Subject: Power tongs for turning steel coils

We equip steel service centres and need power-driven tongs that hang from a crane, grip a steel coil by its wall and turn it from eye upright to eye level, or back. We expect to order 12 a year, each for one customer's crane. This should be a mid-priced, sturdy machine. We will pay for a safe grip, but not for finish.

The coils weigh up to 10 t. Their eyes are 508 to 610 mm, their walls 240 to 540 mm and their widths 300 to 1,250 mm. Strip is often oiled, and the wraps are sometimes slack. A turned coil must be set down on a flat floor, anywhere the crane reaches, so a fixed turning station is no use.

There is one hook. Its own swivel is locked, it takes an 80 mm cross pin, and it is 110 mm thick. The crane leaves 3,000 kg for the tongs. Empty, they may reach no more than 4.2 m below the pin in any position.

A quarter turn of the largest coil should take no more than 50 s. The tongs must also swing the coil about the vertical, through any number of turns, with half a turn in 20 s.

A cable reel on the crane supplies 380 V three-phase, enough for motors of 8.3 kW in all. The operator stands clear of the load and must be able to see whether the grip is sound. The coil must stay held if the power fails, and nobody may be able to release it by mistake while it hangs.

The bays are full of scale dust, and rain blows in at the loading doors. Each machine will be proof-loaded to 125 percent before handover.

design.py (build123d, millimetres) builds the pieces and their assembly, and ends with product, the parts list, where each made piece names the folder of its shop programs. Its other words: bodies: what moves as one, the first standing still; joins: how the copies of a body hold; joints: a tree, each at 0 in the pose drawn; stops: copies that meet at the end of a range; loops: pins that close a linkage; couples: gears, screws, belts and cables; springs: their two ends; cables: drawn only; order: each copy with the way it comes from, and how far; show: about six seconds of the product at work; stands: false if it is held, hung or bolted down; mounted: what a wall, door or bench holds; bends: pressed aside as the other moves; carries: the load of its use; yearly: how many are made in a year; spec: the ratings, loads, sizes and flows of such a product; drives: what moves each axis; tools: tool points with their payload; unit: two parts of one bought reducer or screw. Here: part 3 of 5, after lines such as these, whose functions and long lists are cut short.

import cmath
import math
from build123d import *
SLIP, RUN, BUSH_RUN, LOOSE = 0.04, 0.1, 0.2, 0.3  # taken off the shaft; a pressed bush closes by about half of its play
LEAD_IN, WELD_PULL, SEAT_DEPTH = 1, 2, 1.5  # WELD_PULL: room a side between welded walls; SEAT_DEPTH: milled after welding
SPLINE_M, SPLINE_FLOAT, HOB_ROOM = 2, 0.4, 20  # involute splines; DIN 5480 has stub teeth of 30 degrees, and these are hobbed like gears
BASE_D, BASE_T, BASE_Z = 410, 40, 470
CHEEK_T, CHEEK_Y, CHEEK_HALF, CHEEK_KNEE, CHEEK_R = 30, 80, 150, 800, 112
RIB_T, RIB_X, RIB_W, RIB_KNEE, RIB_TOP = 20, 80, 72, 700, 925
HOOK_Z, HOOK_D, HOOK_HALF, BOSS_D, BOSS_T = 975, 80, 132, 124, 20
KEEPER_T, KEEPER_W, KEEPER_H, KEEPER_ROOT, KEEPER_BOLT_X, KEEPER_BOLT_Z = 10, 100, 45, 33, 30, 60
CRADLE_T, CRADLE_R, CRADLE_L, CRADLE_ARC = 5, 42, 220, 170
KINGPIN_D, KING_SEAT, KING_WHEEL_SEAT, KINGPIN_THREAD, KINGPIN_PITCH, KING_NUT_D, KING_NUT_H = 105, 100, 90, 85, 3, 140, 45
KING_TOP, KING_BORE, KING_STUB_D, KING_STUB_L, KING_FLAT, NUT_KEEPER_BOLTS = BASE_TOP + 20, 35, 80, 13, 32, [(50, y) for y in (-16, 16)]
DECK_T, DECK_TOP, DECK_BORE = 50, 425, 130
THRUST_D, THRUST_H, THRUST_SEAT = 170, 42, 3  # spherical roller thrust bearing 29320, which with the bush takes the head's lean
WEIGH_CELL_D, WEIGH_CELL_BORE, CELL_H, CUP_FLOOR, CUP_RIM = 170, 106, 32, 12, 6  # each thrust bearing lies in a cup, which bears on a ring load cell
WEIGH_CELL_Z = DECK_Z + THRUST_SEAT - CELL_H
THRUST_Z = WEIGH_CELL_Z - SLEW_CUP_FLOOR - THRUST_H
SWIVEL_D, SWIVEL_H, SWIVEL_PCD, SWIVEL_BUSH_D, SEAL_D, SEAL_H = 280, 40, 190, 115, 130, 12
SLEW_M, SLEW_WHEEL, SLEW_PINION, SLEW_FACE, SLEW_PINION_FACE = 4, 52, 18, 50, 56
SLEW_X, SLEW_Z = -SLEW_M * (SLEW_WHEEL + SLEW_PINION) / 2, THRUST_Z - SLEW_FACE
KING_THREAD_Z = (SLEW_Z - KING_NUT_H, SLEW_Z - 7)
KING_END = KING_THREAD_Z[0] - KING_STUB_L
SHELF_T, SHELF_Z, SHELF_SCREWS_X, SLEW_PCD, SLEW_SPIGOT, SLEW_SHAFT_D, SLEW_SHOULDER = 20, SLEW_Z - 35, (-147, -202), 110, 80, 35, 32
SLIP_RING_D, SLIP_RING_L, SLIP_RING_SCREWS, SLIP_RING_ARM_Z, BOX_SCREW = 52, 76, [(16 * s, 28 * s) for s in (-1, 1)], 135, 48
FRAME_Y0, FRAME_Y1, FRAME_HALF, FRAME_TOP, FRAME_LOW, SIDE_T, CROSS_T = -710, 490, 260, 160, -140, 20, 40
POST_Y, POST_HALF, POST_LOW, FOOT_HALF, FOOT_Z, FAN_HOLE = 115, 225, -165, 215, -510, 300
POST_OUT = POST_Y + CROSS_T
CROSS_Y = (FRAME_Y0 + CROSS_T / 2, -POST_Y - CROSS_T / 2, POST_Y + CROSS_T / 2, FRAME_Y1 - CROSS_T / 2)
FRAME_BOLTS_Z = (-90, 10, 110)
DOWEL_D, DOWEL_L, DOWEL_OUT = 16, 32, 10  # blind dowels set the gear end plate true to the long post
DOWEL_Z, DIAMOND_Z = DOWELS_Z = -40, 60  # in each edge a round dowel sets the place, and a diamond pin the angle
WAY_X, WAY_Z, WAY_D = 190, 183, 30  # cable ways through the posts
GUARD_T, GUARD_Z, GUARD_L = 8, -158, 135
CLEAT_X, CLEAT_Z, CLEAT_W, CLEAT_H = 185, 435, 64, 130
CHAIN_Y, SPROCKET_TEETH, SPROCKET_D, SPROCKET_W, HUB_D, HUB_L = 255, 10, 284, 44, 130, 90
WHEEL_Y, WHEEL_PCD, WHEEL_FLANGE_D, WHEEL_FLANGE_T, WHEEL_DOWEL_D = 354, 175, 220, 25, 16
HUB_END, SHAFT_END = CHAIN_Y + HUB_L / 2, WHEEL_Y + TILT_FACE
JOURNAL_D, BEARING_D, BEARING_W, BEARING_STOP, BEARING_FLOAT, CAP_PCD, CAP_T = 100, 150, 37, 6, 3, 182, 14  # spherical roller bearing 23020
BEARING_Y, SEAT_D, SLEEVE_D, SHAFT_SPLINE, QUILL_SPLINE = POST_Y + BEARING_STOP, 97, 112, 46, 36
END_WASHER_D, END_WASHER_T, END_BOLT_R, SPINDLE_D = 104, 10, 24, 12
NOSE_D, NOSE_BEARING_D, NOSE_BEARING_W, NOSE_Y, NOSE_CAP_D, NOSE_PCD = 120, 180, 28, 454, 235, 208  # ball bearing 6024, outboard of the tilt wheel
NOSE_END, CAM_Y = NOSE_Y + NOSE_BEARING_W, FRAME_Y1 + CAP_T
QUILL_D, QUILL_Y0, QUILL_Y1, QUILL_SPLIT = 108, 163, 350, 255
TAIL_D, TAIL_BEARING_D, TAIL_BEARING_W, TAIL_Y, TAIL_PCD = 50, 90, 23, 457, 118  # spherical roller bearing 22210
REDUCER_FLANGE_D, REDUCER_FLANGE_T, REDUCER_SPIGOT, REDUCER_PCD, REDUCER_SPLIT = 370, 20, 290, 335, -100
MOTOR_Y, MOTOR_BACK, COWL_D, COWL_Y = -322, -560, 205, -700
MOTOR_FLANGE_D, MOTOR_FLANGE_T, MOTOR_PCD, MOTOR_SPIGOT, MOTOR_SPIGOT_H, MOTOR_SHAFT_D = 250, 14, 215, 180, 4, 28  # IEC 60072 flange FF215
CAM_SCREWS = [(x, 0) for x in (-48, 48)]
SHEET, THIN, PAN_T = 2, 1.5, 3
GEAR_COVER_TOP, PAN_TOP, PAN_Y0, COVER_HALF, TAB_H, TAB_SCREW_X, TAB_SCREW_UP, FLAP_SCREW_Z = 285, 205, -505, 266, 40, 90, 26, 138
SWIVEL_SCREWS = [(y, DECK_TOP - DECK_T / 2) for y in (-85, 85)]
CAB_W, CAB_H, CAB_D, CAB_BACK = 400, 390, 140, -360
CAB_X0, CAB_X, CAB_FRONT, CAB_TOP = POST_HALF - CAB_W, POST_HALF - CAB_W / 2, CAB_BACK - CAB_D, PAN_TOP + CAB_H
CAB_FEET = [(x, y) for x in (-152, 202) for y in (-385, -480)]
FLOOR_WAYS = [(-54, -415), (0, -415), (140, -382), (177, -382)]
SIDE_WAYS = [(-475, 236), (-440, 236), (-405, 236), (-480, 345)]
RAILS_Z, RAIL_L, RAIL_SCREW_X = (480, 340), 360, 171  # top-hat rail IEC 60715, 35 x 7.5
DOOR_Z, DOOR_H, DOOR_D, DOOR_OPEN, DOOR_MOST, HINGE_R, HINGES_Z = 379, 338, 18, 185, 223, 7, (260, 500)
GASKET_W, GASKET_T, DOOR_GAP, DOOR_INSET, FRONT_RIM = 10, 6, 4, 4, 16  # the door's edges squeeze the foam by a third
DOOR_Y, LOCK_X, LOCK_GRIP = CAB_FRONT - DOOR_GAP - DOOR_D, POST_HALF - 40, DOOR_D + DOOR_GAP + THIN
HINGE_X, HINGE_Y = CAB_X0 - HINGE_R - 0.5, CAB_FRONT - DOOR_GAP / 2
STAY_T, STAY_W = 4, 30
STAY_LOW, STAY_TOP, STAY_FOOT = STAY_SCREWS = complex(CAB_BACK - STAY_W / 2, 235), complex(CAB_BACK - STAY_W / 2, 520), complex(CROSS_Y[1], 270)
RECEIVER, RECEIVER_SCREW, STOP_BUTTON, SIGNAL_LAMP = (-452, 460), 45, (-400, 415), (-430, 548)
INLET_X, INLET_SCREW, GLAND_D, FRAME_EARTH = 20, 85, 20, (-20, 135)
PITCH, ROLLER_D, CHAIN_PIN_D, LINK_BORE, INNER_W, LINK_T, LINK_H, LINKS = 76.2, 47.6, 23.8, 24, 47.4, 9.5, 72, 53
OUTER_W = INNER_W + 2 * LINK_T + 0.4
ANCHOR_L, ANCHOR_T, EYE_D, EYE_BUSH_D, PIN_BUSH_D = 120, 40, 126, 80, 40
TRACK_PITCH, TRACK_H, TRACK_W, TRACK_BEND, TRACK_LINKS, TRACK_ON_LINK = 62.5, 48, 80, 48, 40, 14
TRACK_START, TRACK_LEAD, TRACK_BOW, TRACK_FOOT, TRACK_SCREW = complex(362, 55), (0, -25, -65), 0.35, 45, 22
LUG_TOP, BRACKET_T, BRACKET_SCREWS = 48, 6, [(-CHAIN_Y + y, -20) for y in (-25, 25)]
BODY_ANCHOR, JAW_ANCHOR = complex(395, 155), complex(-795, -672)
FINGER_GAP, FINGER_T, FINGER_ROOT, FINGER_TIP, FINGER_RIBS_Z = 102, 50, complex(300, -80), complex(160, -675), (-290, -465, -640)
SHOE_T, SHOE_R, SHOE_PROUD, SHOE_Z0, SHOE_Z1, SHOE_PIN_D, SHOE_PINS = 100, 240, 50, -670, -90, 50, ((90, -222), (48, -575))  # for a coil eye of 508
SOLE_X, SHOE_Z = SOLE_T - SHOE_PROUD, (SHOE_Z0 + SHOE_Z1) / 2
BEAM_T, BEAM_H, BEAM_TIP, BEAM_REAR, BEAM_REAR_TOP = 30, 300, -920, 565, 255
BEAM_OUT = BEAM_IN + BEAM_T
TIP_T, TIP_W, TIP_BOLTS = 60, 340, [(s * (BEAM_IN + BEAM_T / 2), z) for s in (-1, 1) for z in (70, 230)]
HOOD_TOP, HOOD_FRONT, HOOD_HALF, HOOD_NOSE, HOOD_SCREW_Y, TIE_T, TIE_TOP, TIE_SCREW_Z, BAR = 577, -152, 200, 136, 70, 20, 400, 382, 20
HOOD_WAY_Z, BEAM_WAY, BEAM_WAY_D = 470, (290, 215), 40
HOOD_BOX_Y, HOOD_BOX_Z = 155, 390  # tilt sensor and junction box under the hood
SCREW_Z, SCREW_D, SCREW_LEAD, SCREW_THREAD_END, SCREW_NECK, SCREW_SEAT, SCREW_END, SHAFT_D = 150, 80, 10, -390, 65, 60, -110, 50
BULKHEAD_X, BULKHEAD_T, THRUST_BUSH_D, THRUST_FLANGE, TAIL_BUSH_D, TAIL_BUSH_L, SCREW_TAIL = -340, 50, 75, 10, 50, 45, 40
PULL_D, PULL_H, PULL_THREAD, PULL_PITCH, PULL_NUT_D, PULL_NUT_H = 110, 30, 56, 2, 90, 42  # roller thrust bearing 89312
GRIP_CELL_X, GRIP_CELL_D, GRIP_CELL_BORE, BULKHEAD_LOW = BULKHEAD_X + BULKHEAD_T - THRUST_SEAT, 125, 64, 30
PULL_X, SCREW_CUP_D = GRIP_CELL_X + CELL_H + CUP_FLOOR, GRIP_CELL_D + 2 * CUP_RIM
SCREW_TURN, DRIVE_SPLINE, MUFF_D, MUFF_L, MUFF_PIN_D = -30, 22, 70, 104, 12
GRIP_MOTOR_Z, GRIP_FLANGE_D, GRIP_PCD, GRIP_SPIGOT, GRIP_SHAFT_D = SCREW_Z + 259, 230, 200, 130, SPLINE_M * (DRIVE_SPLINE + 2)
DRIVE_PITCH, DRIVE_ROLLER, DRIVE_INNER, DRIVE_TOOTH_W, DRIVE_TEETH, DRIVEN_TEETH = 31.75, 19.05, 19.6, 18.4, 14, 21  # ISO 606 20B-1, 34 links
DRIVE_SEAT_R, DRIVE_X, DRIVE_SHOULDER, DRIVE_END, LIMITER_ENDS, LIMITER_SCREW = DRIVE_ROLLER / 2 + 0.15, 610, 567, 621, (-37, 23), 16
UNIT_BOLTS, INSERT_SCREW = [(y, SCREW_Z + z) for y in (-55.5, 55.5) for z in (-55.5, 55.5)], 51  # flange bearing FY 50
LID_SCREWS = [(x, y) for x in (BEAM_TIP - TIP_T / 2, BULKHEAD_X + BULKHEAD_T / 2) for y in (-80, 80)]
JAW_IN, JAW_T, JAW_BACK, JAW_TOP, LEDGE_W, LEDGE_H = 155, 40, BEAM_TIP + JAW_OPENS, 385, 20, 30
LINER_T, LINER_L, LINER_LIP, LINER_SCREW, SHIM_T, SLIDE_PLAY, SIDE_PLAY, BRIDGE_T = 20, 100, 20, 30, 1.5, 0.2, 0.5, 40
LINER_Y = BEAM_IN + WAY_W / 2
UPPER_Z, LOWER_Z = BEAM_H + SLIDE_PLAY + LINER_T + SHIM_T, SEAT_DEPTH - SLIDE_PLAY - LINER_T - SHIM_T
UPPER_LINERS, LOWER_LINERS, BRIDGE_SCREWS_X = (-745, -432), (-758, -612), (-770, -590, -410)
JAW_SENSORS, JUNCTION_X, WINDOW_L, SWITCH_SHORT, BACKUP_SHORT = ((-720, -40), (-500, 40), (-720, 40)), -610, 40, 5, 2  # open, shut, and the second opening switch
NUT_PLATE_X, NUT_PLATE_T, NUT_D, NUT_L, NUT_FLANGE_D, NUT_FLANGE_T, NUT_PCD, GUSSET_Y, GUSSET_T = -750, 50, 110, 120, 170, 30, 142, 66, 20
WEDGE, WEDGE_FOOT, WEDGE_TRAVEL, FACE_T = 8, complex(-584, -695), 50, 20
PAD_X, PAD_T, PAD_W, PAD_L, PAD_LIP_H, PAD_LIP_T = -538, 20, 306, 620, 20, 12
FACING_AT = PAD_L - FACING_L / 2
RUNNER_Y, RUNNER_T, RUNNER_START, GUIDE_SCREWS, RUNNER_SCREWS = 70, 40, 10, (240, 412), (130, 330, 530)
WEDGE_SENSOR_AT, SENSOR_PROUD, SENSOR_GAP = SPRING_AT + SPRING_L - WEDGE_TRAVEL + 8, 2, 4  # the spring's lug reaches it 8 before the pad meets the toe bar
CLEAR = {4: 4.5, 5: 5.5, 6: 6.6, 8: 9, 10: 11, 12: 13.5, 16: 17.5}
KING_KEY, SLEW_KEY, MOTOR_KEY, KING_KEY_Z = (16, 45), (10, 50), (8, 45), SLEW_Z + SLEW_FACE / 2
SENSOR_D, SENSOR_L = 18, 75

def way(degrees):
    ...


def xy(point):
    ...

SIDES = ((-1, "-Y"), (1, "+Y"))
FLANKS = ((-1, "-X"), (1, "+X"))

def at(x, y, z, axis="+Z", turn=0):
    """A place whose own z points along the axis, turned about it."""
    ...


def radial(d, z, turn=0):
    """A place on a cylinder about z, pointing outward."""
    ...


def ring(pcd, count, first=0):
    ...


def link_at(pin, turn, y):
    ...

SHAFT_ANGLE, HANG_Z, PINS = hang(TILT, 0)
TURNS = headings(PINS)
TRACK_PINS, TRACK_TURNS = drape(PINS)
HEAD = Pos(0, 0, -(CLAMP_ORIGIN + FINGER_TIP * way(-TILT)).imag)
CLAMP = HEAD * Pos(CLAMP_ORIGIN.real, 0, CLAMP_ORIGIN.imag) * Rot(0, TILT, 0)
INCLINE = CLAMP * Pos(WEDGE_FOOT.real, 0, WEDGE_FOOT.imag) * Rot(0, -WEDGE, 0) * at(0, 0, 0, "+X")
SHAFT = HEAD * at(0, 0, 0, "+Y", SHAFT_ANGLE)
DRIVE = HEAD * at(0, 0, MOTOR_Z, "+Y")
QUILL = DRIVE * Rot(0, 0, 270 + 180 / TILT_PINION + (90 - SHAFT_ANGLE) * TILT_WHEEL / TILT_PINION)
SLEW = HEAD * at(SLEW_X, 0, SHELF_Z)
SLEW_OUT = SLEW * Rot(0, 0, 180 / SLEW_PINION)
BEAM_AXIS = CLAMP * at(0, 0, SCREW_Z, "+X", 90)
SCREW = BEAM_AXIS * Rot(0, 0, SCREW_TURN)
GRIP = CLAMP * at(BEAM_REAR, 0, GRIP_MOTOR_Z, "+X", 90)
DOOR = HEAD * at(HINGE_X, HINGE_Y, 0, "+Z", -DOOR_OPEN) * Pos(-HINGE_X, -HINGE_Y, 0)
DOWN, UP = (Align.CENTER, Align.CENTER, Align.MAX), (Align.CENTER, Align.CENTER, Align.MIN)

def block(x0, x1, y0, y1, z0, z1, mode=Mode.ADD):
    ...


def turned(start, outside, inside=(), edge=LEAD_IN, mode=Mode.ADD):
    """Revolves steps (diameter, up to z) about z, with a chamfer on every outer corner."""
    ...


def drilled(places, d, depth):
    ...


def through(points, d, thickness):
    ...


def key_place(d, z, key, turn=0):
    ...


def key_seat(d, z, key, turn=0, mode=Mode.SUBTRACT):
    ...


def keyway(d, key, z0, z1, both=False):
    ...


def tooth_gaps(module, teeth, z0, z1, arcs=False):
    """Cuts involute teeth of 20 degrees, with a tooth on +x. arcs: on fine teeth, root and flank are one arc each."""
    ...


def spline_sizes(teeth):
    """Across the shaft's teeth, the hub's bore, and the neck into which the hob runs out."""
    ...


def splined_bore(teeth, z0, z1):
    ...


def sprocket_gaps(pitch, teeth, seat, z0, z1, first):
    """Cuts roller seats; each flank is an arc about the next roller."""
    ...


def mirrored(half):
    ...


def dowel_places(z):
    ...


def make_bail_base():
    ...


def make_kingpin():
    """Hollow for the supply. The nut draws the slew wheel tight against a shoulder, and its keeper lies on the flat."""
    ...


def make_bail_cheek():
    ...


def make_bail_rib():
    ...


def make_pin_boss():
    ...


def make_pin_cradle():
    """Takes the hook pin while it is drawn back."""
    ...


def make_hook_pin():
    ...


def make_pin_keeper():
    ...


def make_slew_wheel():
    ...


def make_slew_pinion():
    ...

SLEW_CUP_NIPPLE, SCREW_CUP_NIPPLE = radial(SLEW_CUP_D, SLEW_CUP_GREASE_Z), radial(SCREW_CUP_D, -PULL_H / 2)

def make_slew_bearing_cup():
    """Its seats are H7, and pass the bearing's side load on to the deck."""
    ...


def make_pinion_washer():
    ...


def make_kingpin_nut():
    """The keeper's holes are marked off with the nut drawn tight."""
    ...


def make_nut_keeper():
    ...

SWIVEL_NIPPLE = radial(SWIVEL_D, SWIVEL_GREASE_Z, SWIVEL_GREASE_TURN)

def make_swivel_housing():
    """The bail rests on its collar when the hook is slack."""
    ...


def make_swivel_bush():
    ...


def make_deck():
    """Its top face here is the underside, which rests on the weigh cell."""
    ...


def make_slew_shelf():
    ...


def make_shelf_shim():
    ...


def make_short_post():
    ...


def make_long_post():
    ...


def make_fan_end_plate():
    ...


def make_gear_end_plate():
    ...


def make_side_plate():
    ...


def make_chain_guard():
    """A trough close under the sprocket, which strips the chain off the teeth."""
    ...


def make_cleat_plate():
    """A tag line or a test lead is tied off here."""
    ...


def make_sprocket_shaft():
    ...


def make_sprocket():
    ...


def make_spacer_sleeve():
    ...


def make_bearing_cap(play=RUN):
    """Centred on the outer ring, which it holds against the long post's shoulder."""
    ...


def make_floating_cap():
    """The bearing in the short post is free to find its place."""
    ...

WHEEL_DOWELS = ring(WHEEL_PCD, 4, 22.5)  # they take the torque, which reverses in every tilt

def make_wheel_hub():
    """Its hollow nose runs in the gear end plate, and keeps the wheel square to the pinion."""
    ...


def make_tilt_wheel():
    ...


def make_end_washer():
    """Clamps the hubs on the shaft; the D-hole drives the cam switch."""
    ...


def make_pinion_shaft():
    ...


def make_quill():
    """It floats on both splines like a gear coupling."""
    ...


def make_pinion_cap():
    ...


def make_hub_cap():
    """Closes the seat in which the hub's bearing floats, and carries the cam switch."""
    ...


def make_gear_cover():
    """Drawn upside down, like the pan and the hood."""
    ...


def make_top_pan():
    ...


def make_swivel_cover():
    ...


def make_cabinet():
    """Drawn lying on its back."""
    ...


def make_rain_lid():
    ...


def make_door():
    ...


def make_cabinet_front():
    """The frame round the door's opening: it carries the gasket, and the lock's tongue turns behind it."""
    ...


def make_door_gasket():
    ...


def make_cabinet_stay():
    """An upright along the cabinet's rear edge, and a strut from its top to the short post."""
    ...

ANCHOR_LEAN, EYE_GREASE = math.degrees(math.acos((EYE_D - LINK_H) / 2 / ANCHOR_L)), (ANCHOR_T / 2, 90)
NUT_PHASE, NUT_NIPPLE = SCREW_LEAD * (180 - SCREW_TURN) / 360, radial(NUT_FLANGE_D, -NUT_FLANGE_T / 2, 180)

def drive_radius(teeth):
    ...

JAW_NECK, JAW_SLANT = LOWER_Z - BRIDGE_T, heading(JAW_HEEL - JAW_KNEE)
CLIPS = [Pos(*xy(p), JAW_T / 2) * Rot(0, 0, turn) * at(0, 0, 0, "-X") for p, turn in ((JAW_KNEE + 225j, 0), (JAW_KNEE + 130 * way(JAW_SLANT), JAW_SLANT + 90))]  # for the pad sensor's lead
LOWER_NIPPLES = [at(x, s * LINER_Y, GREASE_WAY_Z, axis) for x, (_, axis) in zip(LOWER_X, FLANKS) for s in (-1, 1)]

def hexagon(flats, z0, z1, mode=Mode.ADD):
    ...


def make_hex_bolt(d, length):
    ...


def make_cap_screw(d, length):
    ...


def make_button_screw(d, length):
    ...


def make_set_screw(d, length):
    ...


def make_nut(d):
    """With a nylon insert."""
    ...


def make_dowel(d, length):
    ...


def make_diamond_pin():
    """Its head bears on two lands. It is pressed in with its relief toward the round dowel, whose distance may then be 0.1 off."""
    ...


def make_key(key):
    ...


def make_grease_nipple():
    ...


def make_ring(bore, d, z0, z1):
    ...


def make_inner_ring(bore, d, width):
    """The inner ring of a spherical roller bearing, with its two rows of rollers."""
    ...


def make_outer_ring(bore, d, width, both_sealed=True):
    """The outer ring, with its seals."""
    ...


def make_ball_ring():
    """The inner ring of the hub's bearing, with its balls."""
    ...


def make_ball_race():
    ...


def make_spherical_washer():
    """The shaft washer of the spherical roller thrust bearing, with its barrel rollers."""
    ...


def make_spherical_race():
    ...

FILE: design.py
def make_flange_bearing():
    with BuildPart() as part:
        with BuildSketch():
            RectangleRounded(143, 143, 16)
        extrude(amount=15)
        Cylinder(58, 43, align=UP)
        turned(0, [(64.2, 17), (80, 39), (64.2, 43)], edge=0, mode=Mode.SUBTRACT)
        through([(y, z - SCREW_Z) for y, z in UNIT_BOLTS], 18, 15)
    return part.part


def make_bearing_insert():
    with BuildPart() as part:
        turned(9, [(64, 17.05), (79.9, 38.95), (64, 60.6)], [(SHAFT_D, 60.6)], edge=0.5)
        drilled([radial(64, INSERT_SCREW)], 10, 32)
    return part.part


# ======================================================================== bought: chains
def link_plates(inside, height):
    """A pair of waisted plates."""
    shoulder = height / 2 * way(68)
    with BuildSketch(Plane.XY.offset(inside / 2), Plane.XY.offset(-inside / 2 - LINK_T)) as sketch:
        with BuildLine():
            ThreePointArc(xy(shoulder), (-height / 2, 0), xy(shoulder.conjugate()))
            ThreePointArc(xy(shoulder.conjugate()), (PITCH / 2, -0.39 * height), xy(PITCH - shoulder))
            ThreePointArc(xy(PITCH - shoulder), (PITCH + height / 2, 0), xy(PITCH - shoulder.conjugate()))
            ThreePointArc(xy(PITCH - shoulder.conjugate()), (PITCH / 2, 0.39 * height), xy(shoulder))
        make_face()
    extrude(sketch.sketch, LINK_T, dir=(0, 0, 1))


def make_inner_link():
    with BuildPart() as part:
        link_plates(INNER_W, LINK_H)
        with Locations((0, 0), (PITCH, 0)):
            Cylinder(ROLLER_D / 2, INNER_W)
            Cylinder(LINK_BORE / 2, OUTER_W, mode=Mode.SUBTRACT)
    return part.part


def make_outer_link(lug=False):
    half = OUTER_W / 2 + LINK_T
    with BuildPart() as part:
        link_plates(OUTER_W, 62)
        with Locations((0, 0), (PITCH, 0)):
            Cylinder(CHAIN_PIN_D / 2, 96)
        if lug:
            block(PITCH / 2 - 16, PITCH / 2 + 16, 20, LUG_TOP, -half, half)
            block(PITCH / 2 - 16, PITCH / 2 + 16, 20, LUG_TOP - LINK_T, -OUTER_W / 2, OUTER_W / 2, Mode.SUBTRACT)
            drilled([at(PITCH / 2, LUG_TOP, s * TRACK_SCREW, "+Y") for s in (-1, 1)], 6, LINK_T)
    return part.part


def carrier_cheeks(x0, x1, socket, stud):
    """Side bands in two layers: the outer one has the socket at x0, the inner one the stud at x1."""
    r, half, clear = TRACK_H / 2, TRACK_W / 2, 18
    with BuildSketch(Plane.XY.offset(half - 4), Plane.XY.offset(-half)) as outer:
        Polygon((x0, -r), (x1 - clear * stud, -r), (x1 - clear * stud, r), (x0, r), align=None)
        if socket:
            with Locations((x0, 0)):
                Circle(r)
                Circle(8.1, mode=Mode.SUBTRACT)
        if stud:
            with Locations((x1, 0)):
                Circle(r + 0.4, mode=Mode.SUBTRACT)
    extrude(outer.sketch, 4, dir=(0, 0, 1))
    with BuildSketch(Plane.XY.offset(half - 9), Plane.XY.offset(4 - half)) as inner:
        Polygon((x0 + clear * socket, -r), (x1, -r), (x1, r), (x0 + clear * socket, r), align=None)
        if stud:
            with Locations((x1, 0)):
                Circle(r)
        if socket:
            with Locations((x0, 0)):
                Circle(r + 0.4, mode=Mode.SUBTRACT)
    extrude(inner.sketch, 5, dir=(0, 0, 1))
    if stud:
        with Locations((x1, 0, half - 2), (x1, 0, 2 - half)):
            Cylinder(8, 4)


def make_carrier_link(divided=False):
    with BuildPart() as part:
        carrier_cheeks(0, TRACK_PITCH, True, True)
        for s in (-1, 1):
            block(TRACK_PITCH / 2 - 10, TRACK_PITCH / 2 + 10, s * TRACK_H / 2, s * (TRACK_H / 2 - 6), 9 - TRACK_W / 2, TRACK_W / 2 - 9)
        if divided:
            block(TRACK_PITCH / 2 - 8, TRACK_PITCH / 2 + 8, 6 - TRACK_H / 2, TRACK_H / 2 - 6, -1.5, 1.5)  # keeps power and signal cables apart
    return part.part


def make_carrier_end(side):
    """The fixed end (-1) lies behind its pin with its foot below, the moving end (1) ahead of it with its foot above."""
    reach = side * (TRACK_FOOT + 12)
    with BuildPart() as part:
        carrier_cheeks(min(reach, 0), max(reach, 0), side > 0, side < 0)
        block(side * (TRACK_FOOT - 15), reach, side * TRACK_H / 2, side * (TRACK_H / 2 - 6), 9 - TRACK_W / 2, TRACK_W / 2 - 9)
        drilled([at(side * TRACK_FOOT, TRACK_H / 2, s * TRACK_SCREW, "+Y") for s in (-1, 1)], CLEAR[6], TRACK_H)
    return part.part


def make_drive_chain():
    centres, low, high = GRIP_MOTOR_Z - SCREW_Z, drive_radius(DRIVEN_TEETH), drive_radius(DRIVE_TEETH)
    on_wheel, on_limiter = [low * way(360 * k / DRIVEN_TEETH) for k in range(5, 11)], [centres + high * way(360 * (k + 0.5) / DRIVE_TEETH) for k in range(3)]
    rollers = [*on_wheel, *on_limiter, *(on_wheel[0] + (on_limiter[-1] - on_wheel[0]) * k / 9 for k in range(1, 9))]
    leaves, plates = way(math.degrees(math.acos((low - high) / centres))), 8
    with BuildPart() as part:
        with BuildSketch(Plane.XY.offset(DRIVE_INNER / 2), Plane.XY.offset(-DRIVE_INNER / 2 - plates)):
            for grow, mode in ((13, Mode.ADD), (-13, Mode.SUBTRACT)):
                a, b = (low + grow) * leaves, centres + (high + grow) * leaves
                with BuildLine():
                    ThreePointArc(xy(a), (-low - grow, 0), xy(a.conjugate()))
                    Line(xy(a.conjugate()), xy(b.conjugate()))
                    ThreePointArc(xy(b.conjugate()), (centres + high + grow, 0), xy(b))
                    Line(xy(b), xy(a))
                make_face(mode=mode)
        extrude(amount=plates, dir=(0, 0, 1))
        with Locations(*((p.real, s * p.imag) for p in rollers for s in (-1, 1))):
            Cylinder(DRIVE_ROLLER / 2, DRIVE_INNER)
    return part.part


def make_torque_limiter():
    half, (x0, x1) = DRIVE_TOOTH_W / 2, LIMITER_ENDS
    with BuildPart() as part:
        turned(x0, [(112, -half), (2 * drive_radius(DRIVE_TEETH) + 14, half), (80, x1)], [(spline_sizes(DRIVE_SPLINE)[1], x1)])
        sprocket_gaps(DRIVE_PITCH, DRIVE_TEETH, DRIVE_SEAT_R, -half, half, 180 / DRIVE_TEETH)
        splined_bore(DRIVE_SPLINE, x0, x1)
        drilled([radial(80, LIMITER_SCREW)], 10, 40)
    return part.part


# ======================================================================== bought: motors and reducers
def fins(core, tip, count, z0, z1):
    with BuildSketch(Plane.XY.offset(z0)) as sketch:
        with PolarLocations((core + tip) / 4 - 0.5, count):
            Rectangle((tip - core) / 2 + 1, 3.5)
    extrude(sketch.sketch, z1 - z0)


def make_tilt_stator():
    with BuildPart() as part:
        turned(MOTOR_BACK, [(190, MOTOR_BACK + 25), (172, MOTOR_Y - 38), (186, MOTOR_Y - MOTOR_FLANGE_T), (MOTOR_FLANGE_D, MOTOR_Y), (MOTOR_SPIGOT - SLIP, MOTOR_Y + MOTOR_SPIGOT_H)],
               [(30.1, MOTOR_BACK + 20), (140, MOTOR_BACK + 50), (99, MOTOR_Y - 50), (140, MOTOR_Y - 20), (30.1, MOTOR_Y), (160, MOTOR_Y + MOTOR_SPIGOT_H)])
        fins(172, 200, 36, MOTOR_BACK + 30, MOTOR_Y - 42)
        block(-55, 55, -150, -80, -500, -390)  # terminal box
        with Locations((0, 0, MOTOR_BACK + 42), (0, 0, MOTOR_Y - 50)):
            with PolarLocations(94, 4, 45):
                Cylinder(12, 30)  # lugs of the end shields
        drilled([(x, y, MOTOR_Y) for x, y in ring(MOTOR_PCD, 4, 45)], 14.5, MOTOR_FLANGE_T)
    return part.part


def make_tilt_rotor():
    """Shaft, cage, brake disc and fan."""
    with BuildPart() as part:
        turned(COWL_Y + 15, [(50, COWL_Y + 45), (150, COWL_Y + 48), (30, MOTOR_BACK - 12.3), (125, MOTOR_BACK - 0.3), (30, MOTOR_BACK + 20.2), (38, MOTOR_BACK + 52), (98, MOTOR_Y - 52),
                             (38, MOTOR_Y - 20.2), (30, MOTOR_Y), (MOTOR_SHAFT_D - SLIP, MOTOR_Y + 60)], edge=0.5)
        fins(50, 170, 8, COWL_Y + 18, COWL_Y + 46)
        key_seat(MOTOR_SHAFT_D, MOTOR_Y + 32, MOTOR_KEY, mode=Mode.ADD)
    return part.part


def make_tilt_brake():
    """Magnet body and armature of the spring-applied brake, on three pillars."""
    with BuildPart() as part:
        turned(MOTOR_BACK - 75, [(165, MOTOR_BACK - 25), (150, MOTOR_BACK - 23), (165, MOTOR_BACK - 12.5)], [(45, MOTOR_BACK - 12.5)])
        with Locations((0, 0, MOTOR_BACK)):
            with PolarLocations(73, 3):
                Cylinder(7, 13, align=DOWN)
    return part.part

def make_fan_cowl():
    with BuildPart() as part:
        with Locations((0, 0, COWL_Y)):
            Cylinder(COWL_D / 2, MOTOR_BACK + 15 - COWL_Y, align=UP)
        fillet(part.edges().sort_by(Axis.Z)[0], 14)
        turned(COWL_Y + 1.5, [(176, COWL_Y + 14), (COWL_D - 3, MOTOR_BACK + 5), (190, MOTOR_BACK + 15)], edge=0, mode=Mode.SUBTRACT)
        with BuildSketch(Plane.XY.offset(COWL_Y)):
            with Locations(*((12 * i, 12 * j) for i in range(-6, 7) for j in range(-6, 7) if max(abs(i), abs(j)) > 1 and math.hypot(i, j) < 6.6)):
                Rectangle(9, 9)
        extrude(amount=2, mode=Mode.SUBTRACT)
    return part.part


def make_reducer_case():
    seat = POST_Y - REDUCER_FLANGE_T
    with BuildPart() as part:
        turned(MOTOR_Y, [(MOTOR_FLANGE_D, MOTOR_Y + 12), (168, -198), (226, -138), (292, -50), (240, seat), (REDUCER_FLANGE_D, POST_Y), (REDUCER_SPIGOT - RUN, POST_Y + 6), (150, QUILL_Y0 - 3)],
               [(MOTOR_SPIGOT, MOTOR_Y + MOTOR_SPIGOT_H + 1), (50.1, -190), (180, -150), (50.1, -128), (230, -58), (95.1, -20), (190, 70), (85.1, QUILL_Y0 - 3)])
        with Locations((0, 0, -94)):
            with PolarLocations(146, 12):
                Box(28, 50, 40, mode=Mode.SUBTRACT)  # pockets in the pin ring
        with Locations((0, 0, -142)):
            with PolarLocations(130, 12, 15):
                Cylinder(9, 8)  # tie bolts
        for turn in (0, 90, 180, 270):
            with BuildSketch(Plane.XZ.rotated((0, 0, turn))):
                Polygon((115, -52), (134, -52), (162, seat + 1), (115, seat + 1), align=None)
            extrude(amount=6, both=True)
        drilled([(x, y, POST_Y) for x, y in ring(REDUCER_PCD, 8, 22.5)], CLEAR[12], REDUCER_FLANGE_T)
        drilled([(x, y, MOTOR_Y + 12) for x, y in ring(MOTOR_PCD, 4, 45)], CLEAR[12], 12)
    return part.part


def make_reducer_input():
    """The hollow input shaft, with the discs of both stages drawn plain."""
    with BuildPart() as part:
        turned(MOTOR_Y + 2, [(50, -189.8), (176, -150.2), (50, -126), (226, REDUCER_SPLIT - 0.5)])
        drilled([at(0, 0, MOTOR_Y, "-Z")], MOTOR_SHAFT_D, 62)
        keyway(MOTOR_SHAFT_D, MOTOR_KEY, MOTOR_Y, MOTOR_Y + 62)
    return part.part


def make_reducer_output():
    with BuildPart() as part:
        turned(REDUCER_SPLIT + 20, [(200, -58.2), (95, 69.8), (85, QUILL_Y0), (spline_sizes(QUILL_SPLINE)[0], QUILL_SPLIT)])
        with Locations((0, 0, REDUCER_SPLIT)):
            with PolarLocations(75, 8):
                Cylinder(14, 21, align=UP)  # sleeved drive pins
        tooth_gaps(SPLINE_M, QUILL_SPLINE, QUILL_Y0, QUILL_SPLIT)
    return part.part


def gearmotor(flange_d, spigot, pcd, bolt, shaft, motor_d, gear_l, length):
    """A flanged brake gearmotor below z = 0, with its terminal box on +x."""
    with BuildPart() as part:
        turned(-length, [(motor_d, 110 - length), (motor_d - 24, -gear_l - 12), (flange_d - 10, -gear_l), (flange_d - 40, -0.75 * gear_l), (flange_d, -0.4 * gear_l), (flange_d - 50, -MOTOR_FLANGE_T), (flange_d, 0), (spigot - RUN, 5)],
               [(0, -50), (shaft + 17, -39.8), (shaft + 7.1, 5)], edge=1.5)
        fins(motor_d - 24, motor_d, 24, 115 - length, -gear_l - 16)
        block(motor_d / 2 - 20, motor_d / 2 + 30, -40, 40, -gear_l - 105, -gear_l - 25)
        drilled([(x, y, 0) for x, y in ring(pcd, 4, 45)], bolt, MOTOR_FLANGE_T)
    return part.part


def make_slew_motor():
    return gearmotor(130, SLEW_SPIGOT, SLEW_PCD, 8, SLEW_SHAFT_D, 130, 120, 340)


def make_slew_output():
    end = SLEW_SHOULDER + SLEW_PINION_FACE - 1
    with BuildPart() as part:
        turned(-49.8, [(SLEW_SHAFT_D + 16, -40), (SLEW_SHAFT_D + 7, SLEW_SHOULDER), (SLEW_SHAFT_D - SLIP, end)])
        for turn in (0, 180):
            key_seat(SLEW_SHAFT_D, SLEW_SHOULDER + SLEW_PINION_FACE / 2, SLEW_KEY, turn, Mode.ADD)
        drilled([(0, 0, end)], 10, 24)
    return part.part


def make_clamp_motor():
    return gearmotor(GRIP_FLANGE_D, GRIP_SPIGOT, GRIP_PCD, 12, GRIP_SHAFT_D, 200, 230, 600)


def make_clamp_output():
    x0, x1 = (DRIVE_X - BEAM_REAR + end for end in LIMITER_ENDS)
    with BuildPart() as part:
        turned(-49.8, [(GRIP_SHAFT_D + 16, -40), (GRIP_SHAFT_D + 7, x0), (GRIP_SHAFT_D, x1)])
        tooth_gaps(SPLINE_M, DRIVE_SPLINE, x0, x1)
    return part.part


# ======================================================================== bought: electrics
def make_sensor():
    """An M18 proximity switch with its face at z = 0."""
    with BuildPart() as part:
        turned(0, [(SENSOR_D, SENSOR_L - 15), (12, SENSOR_L)], edge=0.5)
    return part.part


def footed_box(length, width, height, screw, hole=0):
    """A moulded case on a foot with two screw holes."""
    with BuildPart() as part:
        with BuildSketch():
            RectangleRounded(length, width, 8)
        extrude(amount=height)
        chamfer(part.edges().group_by(Axis.Z)[-1], 3)
        with BuildSketch():
            SlotCenterToCenter(2 * screw, 20)
        extrude(amount=4)
        through([(-screw, 0), (screw, 0)], CLEAR[6], 4)
        if hole:
            turned(0, [(hole, 20), (hole + 10, 25.2)], edge=0, mode=Mode.SUBTRACT)
    return part.part


def make_cam_switch():
    return footed_box(76, 90, 70, CAM_SCREWS[1][0], SPINDLE_D + 0.1)


def make_cam_spindle():
    with BuildPart() as part:
        turned(SHAFT_END + 1, [(SPINDLE_D, CAM_Y + 20.1), (SPINDLE_D + 9, CAM_Y + 25.1)], edge=0.5)
        block(SPINDLE_D / 2 - 1.5, SPINDLE_D, -SPINDLE_D, SPINDLE_D, SHAFT_END, SHAFT_END + 16, Mode.SUBTRACT)
    return part.part


def make_supply_inlet():
    return footed_box(150, 38, 30, INLET_SCREW)


def make_junction_box():
    return footed_box(76, 60, 32, BOX_SCREW)


def make_tilt_sensor():
    return footed_box(60, 50, 32, BOX_SCREW)


def make_crane_inlet():
    return footed_box(76, 64, 40, BOX_SCREW)


def make_load_cell(bore, d):
    """A steel ring that carries the load, with its gauges in a sealed waist."""
    with BuildPart() as part:
        turned(0, [(d, 8), (d - 6, CELL_H - 8), (d, CELL_H)], [(bore, CELL_H)], edge=0.5)
    return part.part


def make_slip_ring_rotor():
    with BuildPart() as part:
        turned(10 - SLIP_RING_L, [(30, -16), (20, -4), (KING_STUB_D - 2, 0)], edge=0.5)
        drilled([(x, y, 0) for x, y in SLIP_RING_SCREWS], CLEAR[6], 4)
    return part.part


SLIP_RING_FOOT = at(0, POST_Y, SLIP_RING_ARM_Z - KING_END, "+Y")


def make_slip_ring_case():
    """The brushes' housing, with its torque arm."""
    with BuildPart() as part:
        turned(-SLIP_RING_L, [(SLIP_RING_D, -9)], [(0, 9.9 - SLIP_RING_L), (30.1, -15.9), (20.1, -9)], edge=0.5)
        with Locations(SLIP_RING_FOOT):
            Cylinder(7, POST_Y - SLIP_RING_D / 2 + 2, align=DOWN)
        drilled([SLIP_RING_FOOT], 6, 14)
    return part.part


def make_receiver():
    with BuildPart() as part:
        with BuildSketch():
            RectangleRounded(60, 140, 10)
        extrude(amount=55)
        fillet(part.edges().group_by(Axis.Z)[-1], 6)
        block(-22, 22, 0, 55, 54, 55, Mode.SUBTRACT)  # window
        with Locations(at(12, -70, 28, "-Y")):
            Cylinder(10, 14, align=UP)  # gland
        drilled([at(0, s * RECEIVER_SCREW, 0, "-Z") for s in (-1, 1)], 5, 12)
    return part.part


def make_din_rail():
    with BuildPart() as part:
        with BuildSketch(Plane.YZ):
            Polygon(*mirrored([(13.5, 0), (13.5, 6.5), (17.5, 6.5), (17.5, 7.5), (12.5, 7.5), (12.5, 1)]), align=None)
        extrude(amount=RAIL_L / 2, both=True)
        through([(s * RAIL_SCREW_X, 0) for s in (-1, 1)], CLEAR[5], 1)
    return part.part


def make_module(width, height, depth, poles):
    """Switchgear that clips on the rail, with a row of terminals above and below."""
    with BuildPart() as part:
        with BuildSketch(Plane.YZ):
            Polygon(*mirrored([(17.55, 7.5), (17.55, 6.45), (17, 6.45), (18.5, 3), (height / 2, 3), (height / 2, depth - 22), (22, depth - 22), (22, depth)]), align=None)
        extrude(amount=width / 2, both=True)
        with Locations((0, 0, depth - 22)):
            with GridLocations(width / poles, height - 16, poles, 2):
                Cylinder(3, 8, align=DOWN, mode=Mode.SUBTRACT)
    return part.part


def make_stop_button():
    with BuildPart() as part:
        turned(-40, [(20, -14), (22, 0), (30, 8), (18, 16), (40, 28)])
    return part.part


def make_signal_lamp():
    with BuildPart() as part:
        turned(-40, [(20, -14), (22, 0), (30, 6), (27, 22)], edge=2)
    return part.part


def make_panel_nut(d):
    with BuildPart() as part:
        hexagon(d + 5, 0, 4)
        through([(0, 0)], d, 4)
    return part.part


def make_hinge_leaf(side):
    """The lower leaf (-1) has the pin, the upper one (1) its socket."""
    with BuildPart() as part:
        Cylinder(HINGE_R, 25, align=UP if side > 0 else DOWN)
        block(HINGE_R - 4, HINGE_R + 0.5 + DOOR_INSET * (side > 0), -side * 4.5, -side * 14, 0, side * 25)
        if side > 0:
            drilled([at(0, 0, 0, "-Z")], 6.1, 20)
        else:
            Cylinder(3, 19, align=UP)
    return part.part


def make_lock_body():
    with BuildPart() as part:
        turned(-LOCK_GRIP, [(18, 0), (28, 5)], [(10.1, 5)], edge=0.5)
    return part.part


def make_lock_cam():
    with BuildPart() as part:
        turned(-LOCK_GRIP - 3.1, [(10, 5.1), (16, 8)], edge=0)
        block(-3, 3, -16, 16, 8, 22)  # wing
    return part.part


def make_lock_tongue():
    with BuildPart() as part:
        block(-9, 9, -34, 9, -LOCK_GRIP - 3.1, -LOCK_GRIP - 0.1)
        drilled([(0, 0, 0)], 10, 2 * DOOR_D)
    return part.part


# ======================================================================== assembly
# Switchgear: name, rail, place along it, and its width, height, depth and poles
MODULES = {"Isolator": (0, [-135], (54, 86, 76, 3)), "Main contactor": (0, [-80], (45, 80, 92, 4)), "Phase monitor": (0, [-43], (23, 90, 90, 2)), "Stall relay": (0, [-18], (23, 90, 90, 2)), "Lamp": (0, [5], (18, 80, 72, 1)),
           "Control supply": (0, [50], (54, 90, 95, 4)), "Brake rectifier": (0, [95, 120, 145], (23, 76, 91, 2)),
           "Controller": (1, [-141], (70, 100, 80, 8)), "Slew inverter": (1, [-79], (48, 128, 110, 5)), "Starter": (1, [-9], (85, 110, 100, 6)), "Clamp inverter": (1, [73], (72, 128, 130, 7)),
           "Terminal block": (1, [140], (56, 60, 55, 8))}
CHAIN_PLANES = (-CHAIN_Y, CHAIN_Y)
OUTERS = [(k, y) for y in CHAIN_PLANES for k in range(0, LINKS, 2) if (k, y) != (TRACK_ON_LINK, -CHAIN_Y)]
INNERS = [(k, y) for y in CHAIN_PLANES for k in range(1, LINKS, 2)]
ANCHORS = [link_at(pin, turn, y) for pin, turn in ((PINS[0], TURNS[0]), (PINS[-1], TURNS[-1] + 180)) for y in CHAIN_PLANES]
TRUNNIONS = [CLAMP * at(p.real, s * BEAM_OUT, p.imag, axis) for p in (BODY_ANCHOR, JAW_ANCHOR) for s, axis in SIDES]
LINERS = [CLAMP * at(x, s * LINER_Y, z, axis, 90 - 90 * s * k) for xs, z, axis, k in ((LOWER_LINERS, LOWER_Z - SEAT_DEPTH, "+Z", 1), (UPPER_LINERS, UPPER_Z, "-Z", -1)) for x in xs for s in (-1, 1)]
BAIL_SIDES = [HEAD * at(0, s * CHEEK_Y, 0, axis, 90 + 90 * s) for s, axis in SIDES]
POST_SIDES = [HEAD * at(0, s * POST_Y, 0, axis, 90 + 90 * s) for s, axis in SIDES]
HUB_CAP = HEAD * at(0, FRAME_Y1, 0, "+Y")
CAP_BOLTS = [*(side * Pos(x, y, CROSS_T + CAP_T) for side in POST_SIDES for x, y in ring(CAP_PCD, 6)), *(DRIVE * Pos(x, y, FRAME_Y1 + CAP_T) for x, y in ring(TAIL_PCD, 4, 45)),
             *(HUB_CAP * Pos(x, y, CAP_T) for x, y in ring(NOSE_PCD, 4, 45))]
RAILS = [HEAD * at(CAB_X, CAB_BACK - THIN, z, "-Y") for z in RAILS_Z]
TRACK = [link_at(pin, turn, -CHAIN_Y) for pin, turn in zip(TRACK_PINS, TRACK_TURNS)]
TRACK_ENDS = [link_at(TRACK_PINS[0], 0, -CHAIN_Y), link_at(TRACK_PINS[-1], TRACK_TURNS[-1], -CHAIN_Y)]
LOCK = DOOR * at(LOCK_X, DOOR_Y, DOOR_Z, "-Y")
PAD = CLAMP * at(PAD_X, 0, WEDGE_FOOT.imag, "+X")
RUNNERS = [INCLINE * at(s * RUNNER_Y - RUNNER_T / 2, 0, 0, "+X") for s in (-1, 1)]
FACINGS = [PAD * at(0, FACING_AT, PAD_T, "+Z", turn) for turn in (90, -90)]
HOOD_BOXES = [CLAMP * at(BEAM_REAR, s * HOOD_BOX_Y, HOOD_BOX_Z, "-X", 90) for s in (-1, 1)]
SLEW_CUP, SCREW_CUP, SCREW_NUT = HEAD * at(0, 0, THRUST_Z + THRUST_H), BEAM_AXIS * at(0, 0, PULL_X, "-Z", 180), BEAM_AXIS * at(0, 0, NUT_PLATE_X)
NEAR_CHEEK = CLAMP * at(0, -JAW_IN, 0, "-Y")
SOLE = CLAMP * at(SOLE_X, 0, SHOE_Z, "-X", 90)
FINGER_BACK = FINGER_ROOT - FINGER_TIP
SET_L = 16
GLANDS = [*((HEAD * at(x, y, PAN_TOP, "-Z"), THIN) for x, y in FLOOR_WAYS), *((HEAD * at(POST_HALF, y, z, "+X"), THIN) for y, z in SIDE_WAYS),
          (HEAD * at(WAY_X, FRAME_Y1 + SHEET, WAY_Z + 10, "+Y"), SHEET), (CLAMP * at(HOOD_FRONT, 0, HOOD_WAY_Z, "-X"), SHEET)]
# Earth studs in the cabinet, the door and the beam's rear plate, and earth screws in the head frame and the kingpin
EARTHS = [HEAD * at(CAB_X0 + 35, CAB_BACK - THIN, 260, "-Y"), DOOR * at(CAB_X0 + 75, DOOR_Y + THIN, 310, "+Y", 180), CLAMP * at(BEAM_REAR, -HOOD_BOX_Y, 295, "-X", 180),
          HEAD * at(FRAME_EARTH[0], FRAME_Y0 + CROSS_T, FRAME_EARTH[1], "+Y"), HEAD * at(0, BOX_SCREW, KING_TOP)]
EARTH_STUDS = EARTHS[:3]
COVER_SCREWS = {
    "swivel": [HEAD * at(s * POST_HALF, y, z, axis) for s, axis in FLANKS for y, z in SWIVEL_SCREWS],
    "gear cover": [HEAD * at(s * TAB_SCREW_X, y + SHEET, z, "+Y") for y, z in ((POST_OUT, GEAR_COVER_TOP + TAB_SCREW_UP), (FRAME_Y1, FLAP_SCREW_Z)) for s in (-1, 1)],
    "pan": [HEAD * at(s * TAB_SCREW_X, -POST_OUT - PAN_T, PAN_TOP + TAB_SCREW_UP, "-Y") for s in (-1, 1)],
    "cabinet": [HEAD * at(x, y, PAN_TOP - PAN_T, "-Z") for x, y in CAB_FEET],
    "cam switch": [HEAD * at(x, CAM_Y + 4, z, "+Y") for x, z in CAM_SCREWS],
    "inlet": [HEAD * at(INLET_X + s * INLET_SCREW, CROSS_Y[0], FRAME_TOP + 4) for s in (-1, 1)],
    "earth": [EARTHS[3] * Pos(0, 0, 1)],
    "bail earth": [EARTHS[4] * Pos(0, 0, 1)],
    "fixed end": [TRACK_ENDS[0] * at(-TRACK_FOOT, 6 - TRACK_H / 2, s * TRACK_SCREW, "+Y") for s in (-1, 1)],
    "moving end": [TRACK_ENDS[1] * at(TRACK_FOOT, TRACK_H / 2 - 6, s * TRACK_SCREW, "-Y") for s in (-1, 1)],
    "lid": [CLAMP * at(x, y, BEAM_H + SHEET) for x, y in LID_SCREWS],
    "hood top": [CLAMP * at(BEAM_REAR - BAR / 2, s * HOOD_SCREW_Y, HOOD_TOP) for s in (-1, 1)],
    "hood front": [CLAMP * at(HOOD_FRONT, s * HOOD_SCREW_Y, TIE_SCREW_Z, "-X") for s in (-1, 1)],
    "clips": [NEAR_CHEEK * place * Pos(0, 0, 2) for place in CLIPS],
    "junction": [CLAMP * at(JUNCTION_X, s * BOX_SCREW, UPPER_Z + BRIDGE_T + 4) for s in (-1, 1)],
    "hood boxes": [place * Pos(s * BOX_SCREW, 0, 4) for place in HOOD_BOXES for s in (-1, 1)],
    "crane inlet": [HEAD * at(s * BOX_SCREW, 0, KING_TOP + 4) for s in (-1, 1)],
    "slip ring": [HEAD * at(x, y, KING_END - 4, "-Z") for x, y in SLIP_RING_SCREWS],
}
NIPPLES = {
    "pinion": [DRIVE * at(0, 0, FRAME_Y1 + CAP_T)],
    "swivel bush": [HEAD * Pos(0, 0, DECK_TOP) * SWIVEL_NIPPLE],
    "slew bearing": [SLEW_CUP * SLEW_CUP_NIPPLE],
    "upper liners": [CLAMP * at(x, s * LINER_Y, UPPER_Z + BRIDGE_T) for x in UPPER_LINERS for s in (-1, 1)],
    "rear liners": [CLAMP * Pos(0, 0, JAW_NECK) * place for place in LOWER_NIPPLES[:2]],
    "front liners": [CLAMP * Pos(0, 0, JAW_NECK) * place for place in LOWER_NIPPLES[2:]],
    "nut": [SCREW_NUT * NUT_NIPPLE],
    "screw bearing": [SCREW_CUP * SCREW_CUP_NIPPLE],
    "thrust bush": [CLAMP * at(BULKHEAD_X + BULKHEAD_T / 2, 0, BULKHEAD_LOW, "-Z")],
    "tail bush": [BEAM_AXIS * at(0, 0, BEAM_TIP - TIP_T, "-Z")],
    **{f"eye {n}": [place * radial(EYE_D, 0, EYE_GREASE[1])] for n, place in enumerate(ANCHORS, 1)},
}
SET_SCREWS = [SCREW * radial(PULL_THREAD + 2 * SET_L, PULL_X + PULL_H + PULL_NUT_H / 2), SCREW * radial(SHAFT_D + 2 * SET_L, BEAM_REAR - INSERT_SCREW),
              GRIP * radial(GRIP_SHAFT_D + 2 * SET_L, DRIVE_X - BEAM_REAR + LIMITER_SCREW),
              *(CLAMP * at(x + (SHOE_PIN_D - LOOSE) / 2 + SET_L, 0, z, "+X") for x, z in SHOE_PINS)]


def copies(piece, places):
    return [place * piece for place in places]


def switchgear(name):
    rail, places, sizes = MODULES[name]
    return copies(make_module(*sizes), [RAILS[rail] * Pos(x, 0, 0) for x in places])


if __name__ == "__main__":
    assembly = Compound(children=[
        HEAD * at(0, 0, BASE_Z) * make_bail_base(),  # Bail base-1
        HEAD * make_kingpin(),  # Kingpin-1
        *copies(make_bail_cheek(), BAIL_SIDES),  # Bail cheek
        *copies(make_bail_rib(), [HEAD * at(x - s * RIB_T / 2, s * (CHEEK_Y + CHEEK_T), 0, axis) for s, axis in FLANKS for x in (-RIB_X, RIB_X)]),  # Bail rib
        *copies(make_pin_boss(), [side * Pos(0, HOOK_Z, -BOSS_T) for side in BAIL_SIDES]),  # Pin boss
        HEAD * Pos(0, -CHEEK_Y - CHEEK_T - CRADLE_L, HOOK_Z) * Rot(0, CRADLE_ARC / 2, 0) * Pos(0, 0, -CRADLE_R - CRADLE_T) * make_pin_cradle(),  # Pin cradle-1
        HEAD * at(0, 0, HOOK_Z, "+Y") * make_hook_pin(),  # Hook pin-1
        *copies(make_pin_keeper(), [side * Pos(0, HOOK_Z, CHEEK_T) for side in BAIL_SIDES]),  # Pin keeper
        *copies(make_hex_bolt(10, 25), [side * Pos(s * KEEPER_BOLT_X, HOOK_Z + KEEPER_BOLT_Z, CHEEK_T + KEEPER_T) for side in BAIL_SIDES for s in (-1, 1)]),  # Keeper bolt
        HEAD * at(0, 0, KING_TOP) * make_crane_inlet(),  # Crane inlet-1
        HEAD * at(0, 0, KING_END) * make_slip_ring_rotor(),  # Slip ring rotor-1
        HEAD * at(0, 0, KING_END) * make_slip_ring_case(),  # Slip ring case-1
        HEAD * at(0, POST_OUT, SLIP_RING_ARM_Z, "+Y") * make_hex_bolt(6, 50),  # Slip ring bolt-1
        HEAD * at(0, 0, WEIGH_CELL_Z) * make_load_cell(WEIGH_CELL_BORE, WEIGH_CELL_D - SLIP),  # Weigh cell-1
        SLEW_CUP * make_slew_bearing_cup(),  # Slew bearing cup-1
        HEAD * at(0, 0, THRUST_Z) * make_spherical_washer(),  # Slew bearing rollers-1
        HEAD * at(0, 0, THRUST_Z) * make_spherical_race(),  # Slew bearing race-1
        *copies(make_key(KING_KEY), [HEAD * key_place(KING_WHEEL_SEAT, KING_KEY_Z, KING_KEY, turn) for turn in (0, 180)]),  # Kingpin key
        HEAD * at(0, 0, SLEW_Z) * make_slew_wheel(),  # Slew wheel-1
        HEAD * at(0, 0, SLEW_Z - KING_NUT_H) * make_kingpin_nut(),  # Kingpin nut-1
        HEAD * at(0, 0, KING_THREAD_Z[0] - KEEPER_T) * make_nut_keeper(),  # Nut keeper-1
        *copies(make_hex_bolt(8, 25), [HEAD * at(x, y, KING_THREAD_Z[0] - KEEPER_T, "-Z") for x, y in NUT_KEEPER_BOLTS]),  # Nut keeper bolt
        *copies(make_set_screw(10, SET_L), SET_SCREWS),  # Set screw
        HEAD * at(0, 0, DECK_TOP, "-Z") * make_deck(),  # Deck-1
        POST_SIDES[0] * make_short_post(),  # Short post-1
        POST_SIDES[1] * make_long_post(),  # Long post-1
        *copies(make_chain_guard(), [HEAD * at(0, s * POST_OUT, GUARD_Z, "+Z", 90 - 90 * s) for s in (-1, 1)]),  # Chain guard
        HEAD * at(CLEAT_X, POST_OUT + CHEEK_T, CLEAT_Z, "-Y") * make_cleat_plate(),  # Cleat plate-1
        HEAD * at(0, 0, DECK_TOP) * make_swivel_housing(),  # Swivel housing-1
        HEAD * at(0, 0, DECK_TOP - SWIVEL_H) * make_swivel_bush(),  # Swivel bush-1
        HEAD * at(0, 0, DECK_TOP + SWIVEL_H) * make_ring(KINGPIN_D - BUSH_RUN, SEAL_D, -SEAL_H, 0),  # Swivel seal-1
        *copies(make_cap_screw(10, 45), [HEAD * at(x, y, DECK_TOP + SWIVEL_H - 11) for x, y in ring(SWIVEL_PCD, 6)]),  # Swivel screw
        SLEW * at(0, 0, SHELF_T, "-Z") * make_slew_shelf(),  # Slew shelf-1
        *copies(make_shelf_shim(), [HEAD * at(0, y, SHELF_Z + SHELF_T / 2, "-Y") for y in (WELD_PULL - POST_Y, POST_Y)]),  # Shelf shim
        *copies(make_hex_bolt(10, 55), [HEAD * at(x, s * POST_OUT, SHELF_Z + SHELF_T / 2, axis) for s, axis in SIDES for x in SHELF_SCREWS_X]),  # Shelf bolt
        SLEW * Rot(0, 0, -90) * make_slew_motor(),  # Slew motor-1
        SLEW_OUT * make_slew_output(),  # Slew output-1
        *copies(make_cap_screw(8, 30), [SLEW * at(x, y, SHELF_T) for x, y in ring(SLEW_PCD, 4, 45)]),  # Slew motor screw
        SLEW_OUT * at(0, 0, SLEW_SHOULDER) * make_slew_pinion(),  # Slew pinion-1
        SLEW_OUT * at(0, 0, SLEW_SHOULDER + SLEW_PINION_FACE) * make_pinion_washer(),  # Pinion washer-1
        SLEW_OUT * at(0, 0, SLEW_SHOULDER + SLEW_PINION_FACE + 5) * make_hex_bolt(10, 25),  # Pinion bolt-1
        *copies(make_sensor(), [*(CLAMP * at(x, y, BEAM_H + 7) for x, y in JAW_SENSORS), INCLINE * at(0, WEDGE_SENSOR_AT, SENSOR_PROUD, "-Z")]),  # Sensor
        *copies(make_panel_nut(SENSOR_D), [*(CLAMP * at(x, y, UPPER_Z + BRIDGE_T) for x, y in JAW_SENSORS), INCLINE * at(0, WEDGE_SENSOR_AT, -FACE_T, "-Z"),
                                           LOCK * at(0, 0, -THIN, "-Z")]),  # Lock nut
        HEAD * at(0, FRAME_Y0 + CROSS_T, 0, "-Y") * make_fan_end_plate(),  # Fan end plate-1
        HEAD * at(0, FRAME_Y1 - CROSS_T, 0, "+Y", 180) * make_gear_end_plate(),  # Gear end plate-1
        *copies(make_side_plate(), [HEAD * at(-FRAME_HALF, 0, FRAME_LOW + FRAME_TOP, "-X", 180), HEAD * at(FRAME_HALF, 0, 0, "+X")]),  # Side plate
        *copies(make_dowel(DOWEL_D, DOWEL_L), dowel_places(DOWEL_Z)),  # Frame dowel
        *copies(make_diamond_pin(), dowel_places(DIAMOND_Z)),  # Diamond pin
        *copies(make_hex_bolt(16, 45), [HEAD * at(s * (FRAME_HALF + SIDE_T), y, z, axis) for s, axis in FLANKS for y in CROSS_Y for z in FRAME_BOLTS_Z]),  # Frame bolt
        SHAFT * make_sprocket_shaft(),  # Sprocket shaft-1
        *copies(make_inner_ring(JOURNAL_D, BEARING_D, BEARING_W), [side * Pos(0, 0, BEARING_STOP) for side in POST_SIDES]),  # Shaft bearing inner
        *copies(make_outer_ring(JOURNAL_D, BEARING_D, BEARING_W), [side * Pos(0, 0, BEARING_STOP) for side in POST_SIDES]),  # Shaft bearing outer
        POST_SIDES[0] * Pos(0, 0, CROSS_T) * make_floating_cap(),  # Floating cap-1

        POST_SIDES[1] * Pos(0, 0, CROSS_T) * make_bearing_cap(),  # Bearing cap-1
        *copies(make_hex_bolt(10, 30), CAP_BOLTS),  # Cap bolt
        *copies(make_spacer_sleeve(), [side * Pos(0, 0, BEARING_STOP + BEARING_W) for side in POST_SIDES]),  # Spacer sleeve
        *copies(make_sprocket(), [SHAFT * Pos(0, 0, y) for y in CHAIN_PLANES]),  # Sprocket
        SHAFT * make_wheel_hub(),  # Wheel hub-1
        SHAFT * at(0, 0, SHAFT_END, "-Z") * make_tilt_wheel(),  # Tilt wheel-1
        *copies(make_hex_bolt(16, 50), [SHAFT * at(x, y, WHEEL_Y - WHEEL_FLANGE_T, "-Z") for x, y in ring(WHEEL_PCD, 8)]),  # Wheel bolt
        *copies(make_ring(WHEEL_DOWEL_D - 6, WHEEL_DOWEL_D, 0, 2 * WHEEL_FLANGE_T), [SHAFT * at(x, y, WHEEL_Y - WHEEL_FLANGE_T) for x, y in WHEEL_DOWELS]),  # Wheel dowel
        *copies(make_end_washer(), [SHAFT * at(0, 0, -HUB_END, "-Z"), SHAFT * at(0, 0, SHAFT_END)]),  # End washer
        *copies(make_hex_bolt(12, 30), [SHAFT * at(0, s * END_BOLT_R, z, axis) for z, axis in ((-HUB_END - END_WASHER_T, "-Z"), (SHAFT_END + END_WASHER_T, "+Z")) for s in (-1, 1)]),  # End bolt
        DRIVE * make_reducer_case(),  # Reducer case-1
        DRIVE * make_reducer_input(),  # Reducer input-1
        QUILL * make_reducer_output(),  # Reducer output-1
        *copies(make_hex_bolt(12, 80), [DRIVE * at(x, y, POST_OUT) for x, y in ring(REDUCER_PCD, 8, 22.5)]),  # Reducer bolt
        *copies(make_nut(12), [DRIVE * at(x, y, POST_Y - REDUCER_FLANGE_T, "-Z") for x, y in ring(REDUCER_PCD, 8, 22.5)]),  # Reducer nut
        DRIVE * make_tilt_stator(),  # Tilt stator-1
        DRIVE * make_tilt_rotor(),  # Tilt rotor-1
        DRIVE * make_tilt_brake(),  # Tilt brake-1
        DRIVE * make_fan_cowl(),  # Fan cowl-1
        *copies(make_hex_bolt(12, 45), [DRIVE * at(x, y, MOTOR_Y + 12) for x, y in ring(MOTOR_PCD, 4, 45)]),  # Tilt motor bolt
        *copies(make_nut(12), [DRIVE * at(x, y, MOTOR_Y - MOTOR_FLANGE_T, "-Z") for x, y in ring(MOTOR_PCD, 4, 45)]),  # Tilt motor nut
        QUILL * make_quill(),  # Quill-1
        QUILL * make_pinion_shaft(),  # Pinion shaft-1
        DRIVE * at(0, 0, TAIL_Y) * make_inner_ring(TAIL_D, TAIL_BEARING_D, TAIL_BEARING_W),  # Pinion bearing inner-1
        DRIVE * at(0, 0, TAIL_Y) * make_outer_ring(TAIL_D, TAIL_BEARING_D, TAIL_BEARING_W, both_sealed=False),  # Pinion bearing outer-1
        DRIVE * at(0, 0, FRAME_Y1) * make_pinion_cap(),  # Pinion cap-1
        *copies(make_grease_nipple(), [place for places in NIPPLES.values() for place in places]),  # Grease nipple
        SHAFT * at(0, 0, NOSE_Y) * make_ball_ring(),  # Hub bearing inner-1
        SHAFT * at(0, 0, NOSE_Y) * make_ball_race(),  # Hub bearing outer-1
        HUB_CAP * make_hub_cap(),  # Hub cap-1
        HEAD * at(0, CAM_Y, 0, "+Y") * make_cam_switch(),  # Cam switch-1
        SHAFT * make_cam_spindle(),  # Cam spindle-1
        HEAD * at(0, 0, GEAR_COVER_TOP, "-Z") * make_gear_cover(),  # Gear cover-1
        HEAD * at(0, 0, PAN_TOP, "-Z") * make_top_pan(),  # Top pan-1
        *copies(make_swivel_cover(), [HEAD * at(s * (POST_HALF - SHEET), 0, 0, axis) for s, axis in FLANKS]),  # Swivel cover
        *copies(make_button_screw(6, 12), [place for places in COVER_SCREWS.values() for place in places]),  # Cover screw
        HEAD * at(0, CAB_BACK, 0, "-Y") * make_cabinet(),  # Cabinet-1
        HEAD * at(0, 0, CAB_TOP + THIN, "-Z") * make_rain_lid(),  # Rain lid-1
        HEAD * at(0, CAB_FRONT + THIN, 0, "-Y") * make_cabinet_front(),  # Cabinet front-1
        HEAD * at(0, CAB_FRONT, 0, "-Y") * make_door_gasket(),  # Door gasket-1
        DOOR * at(0, DOOR_Y, DOOR_Z, "+Y") * make_door(),  # Door-1
        *copies(make_hinge_leaf(-1), [HEAD * at(HINGE_X, HINGE_Y, z) for z in HINGES_Z]),  # Hinge pin
        *copies(make_hinge_leaf(1), [DOOR * at(HINGE_X, HINGE_Y, z) for z in HINGES_Z]),  # Hinge socket
        LOCK * make_lock_body(),  # Lock body-1
        LOCK * make_lock_cam(),  # Lock cam-1
        LOCK * make_lock_tongue(),  # Lock tongue-1
        *copies(make_nut(6), [HEAD * at(x, y, PAN_TOP + THIN) for x, y in CAB_FEET]),  # Cabinet nut
        HEAD * at(POST_HALF, 0, 0, "+X") * make_cabinet_stay(),  # Cabinet stay-1
        *copies(make_button_screw(8, 16), [HEAD * at(POST_HALF + STAY_T, *xy(p), "+X") for p in STAY_SCREWS]),  # Stay screw
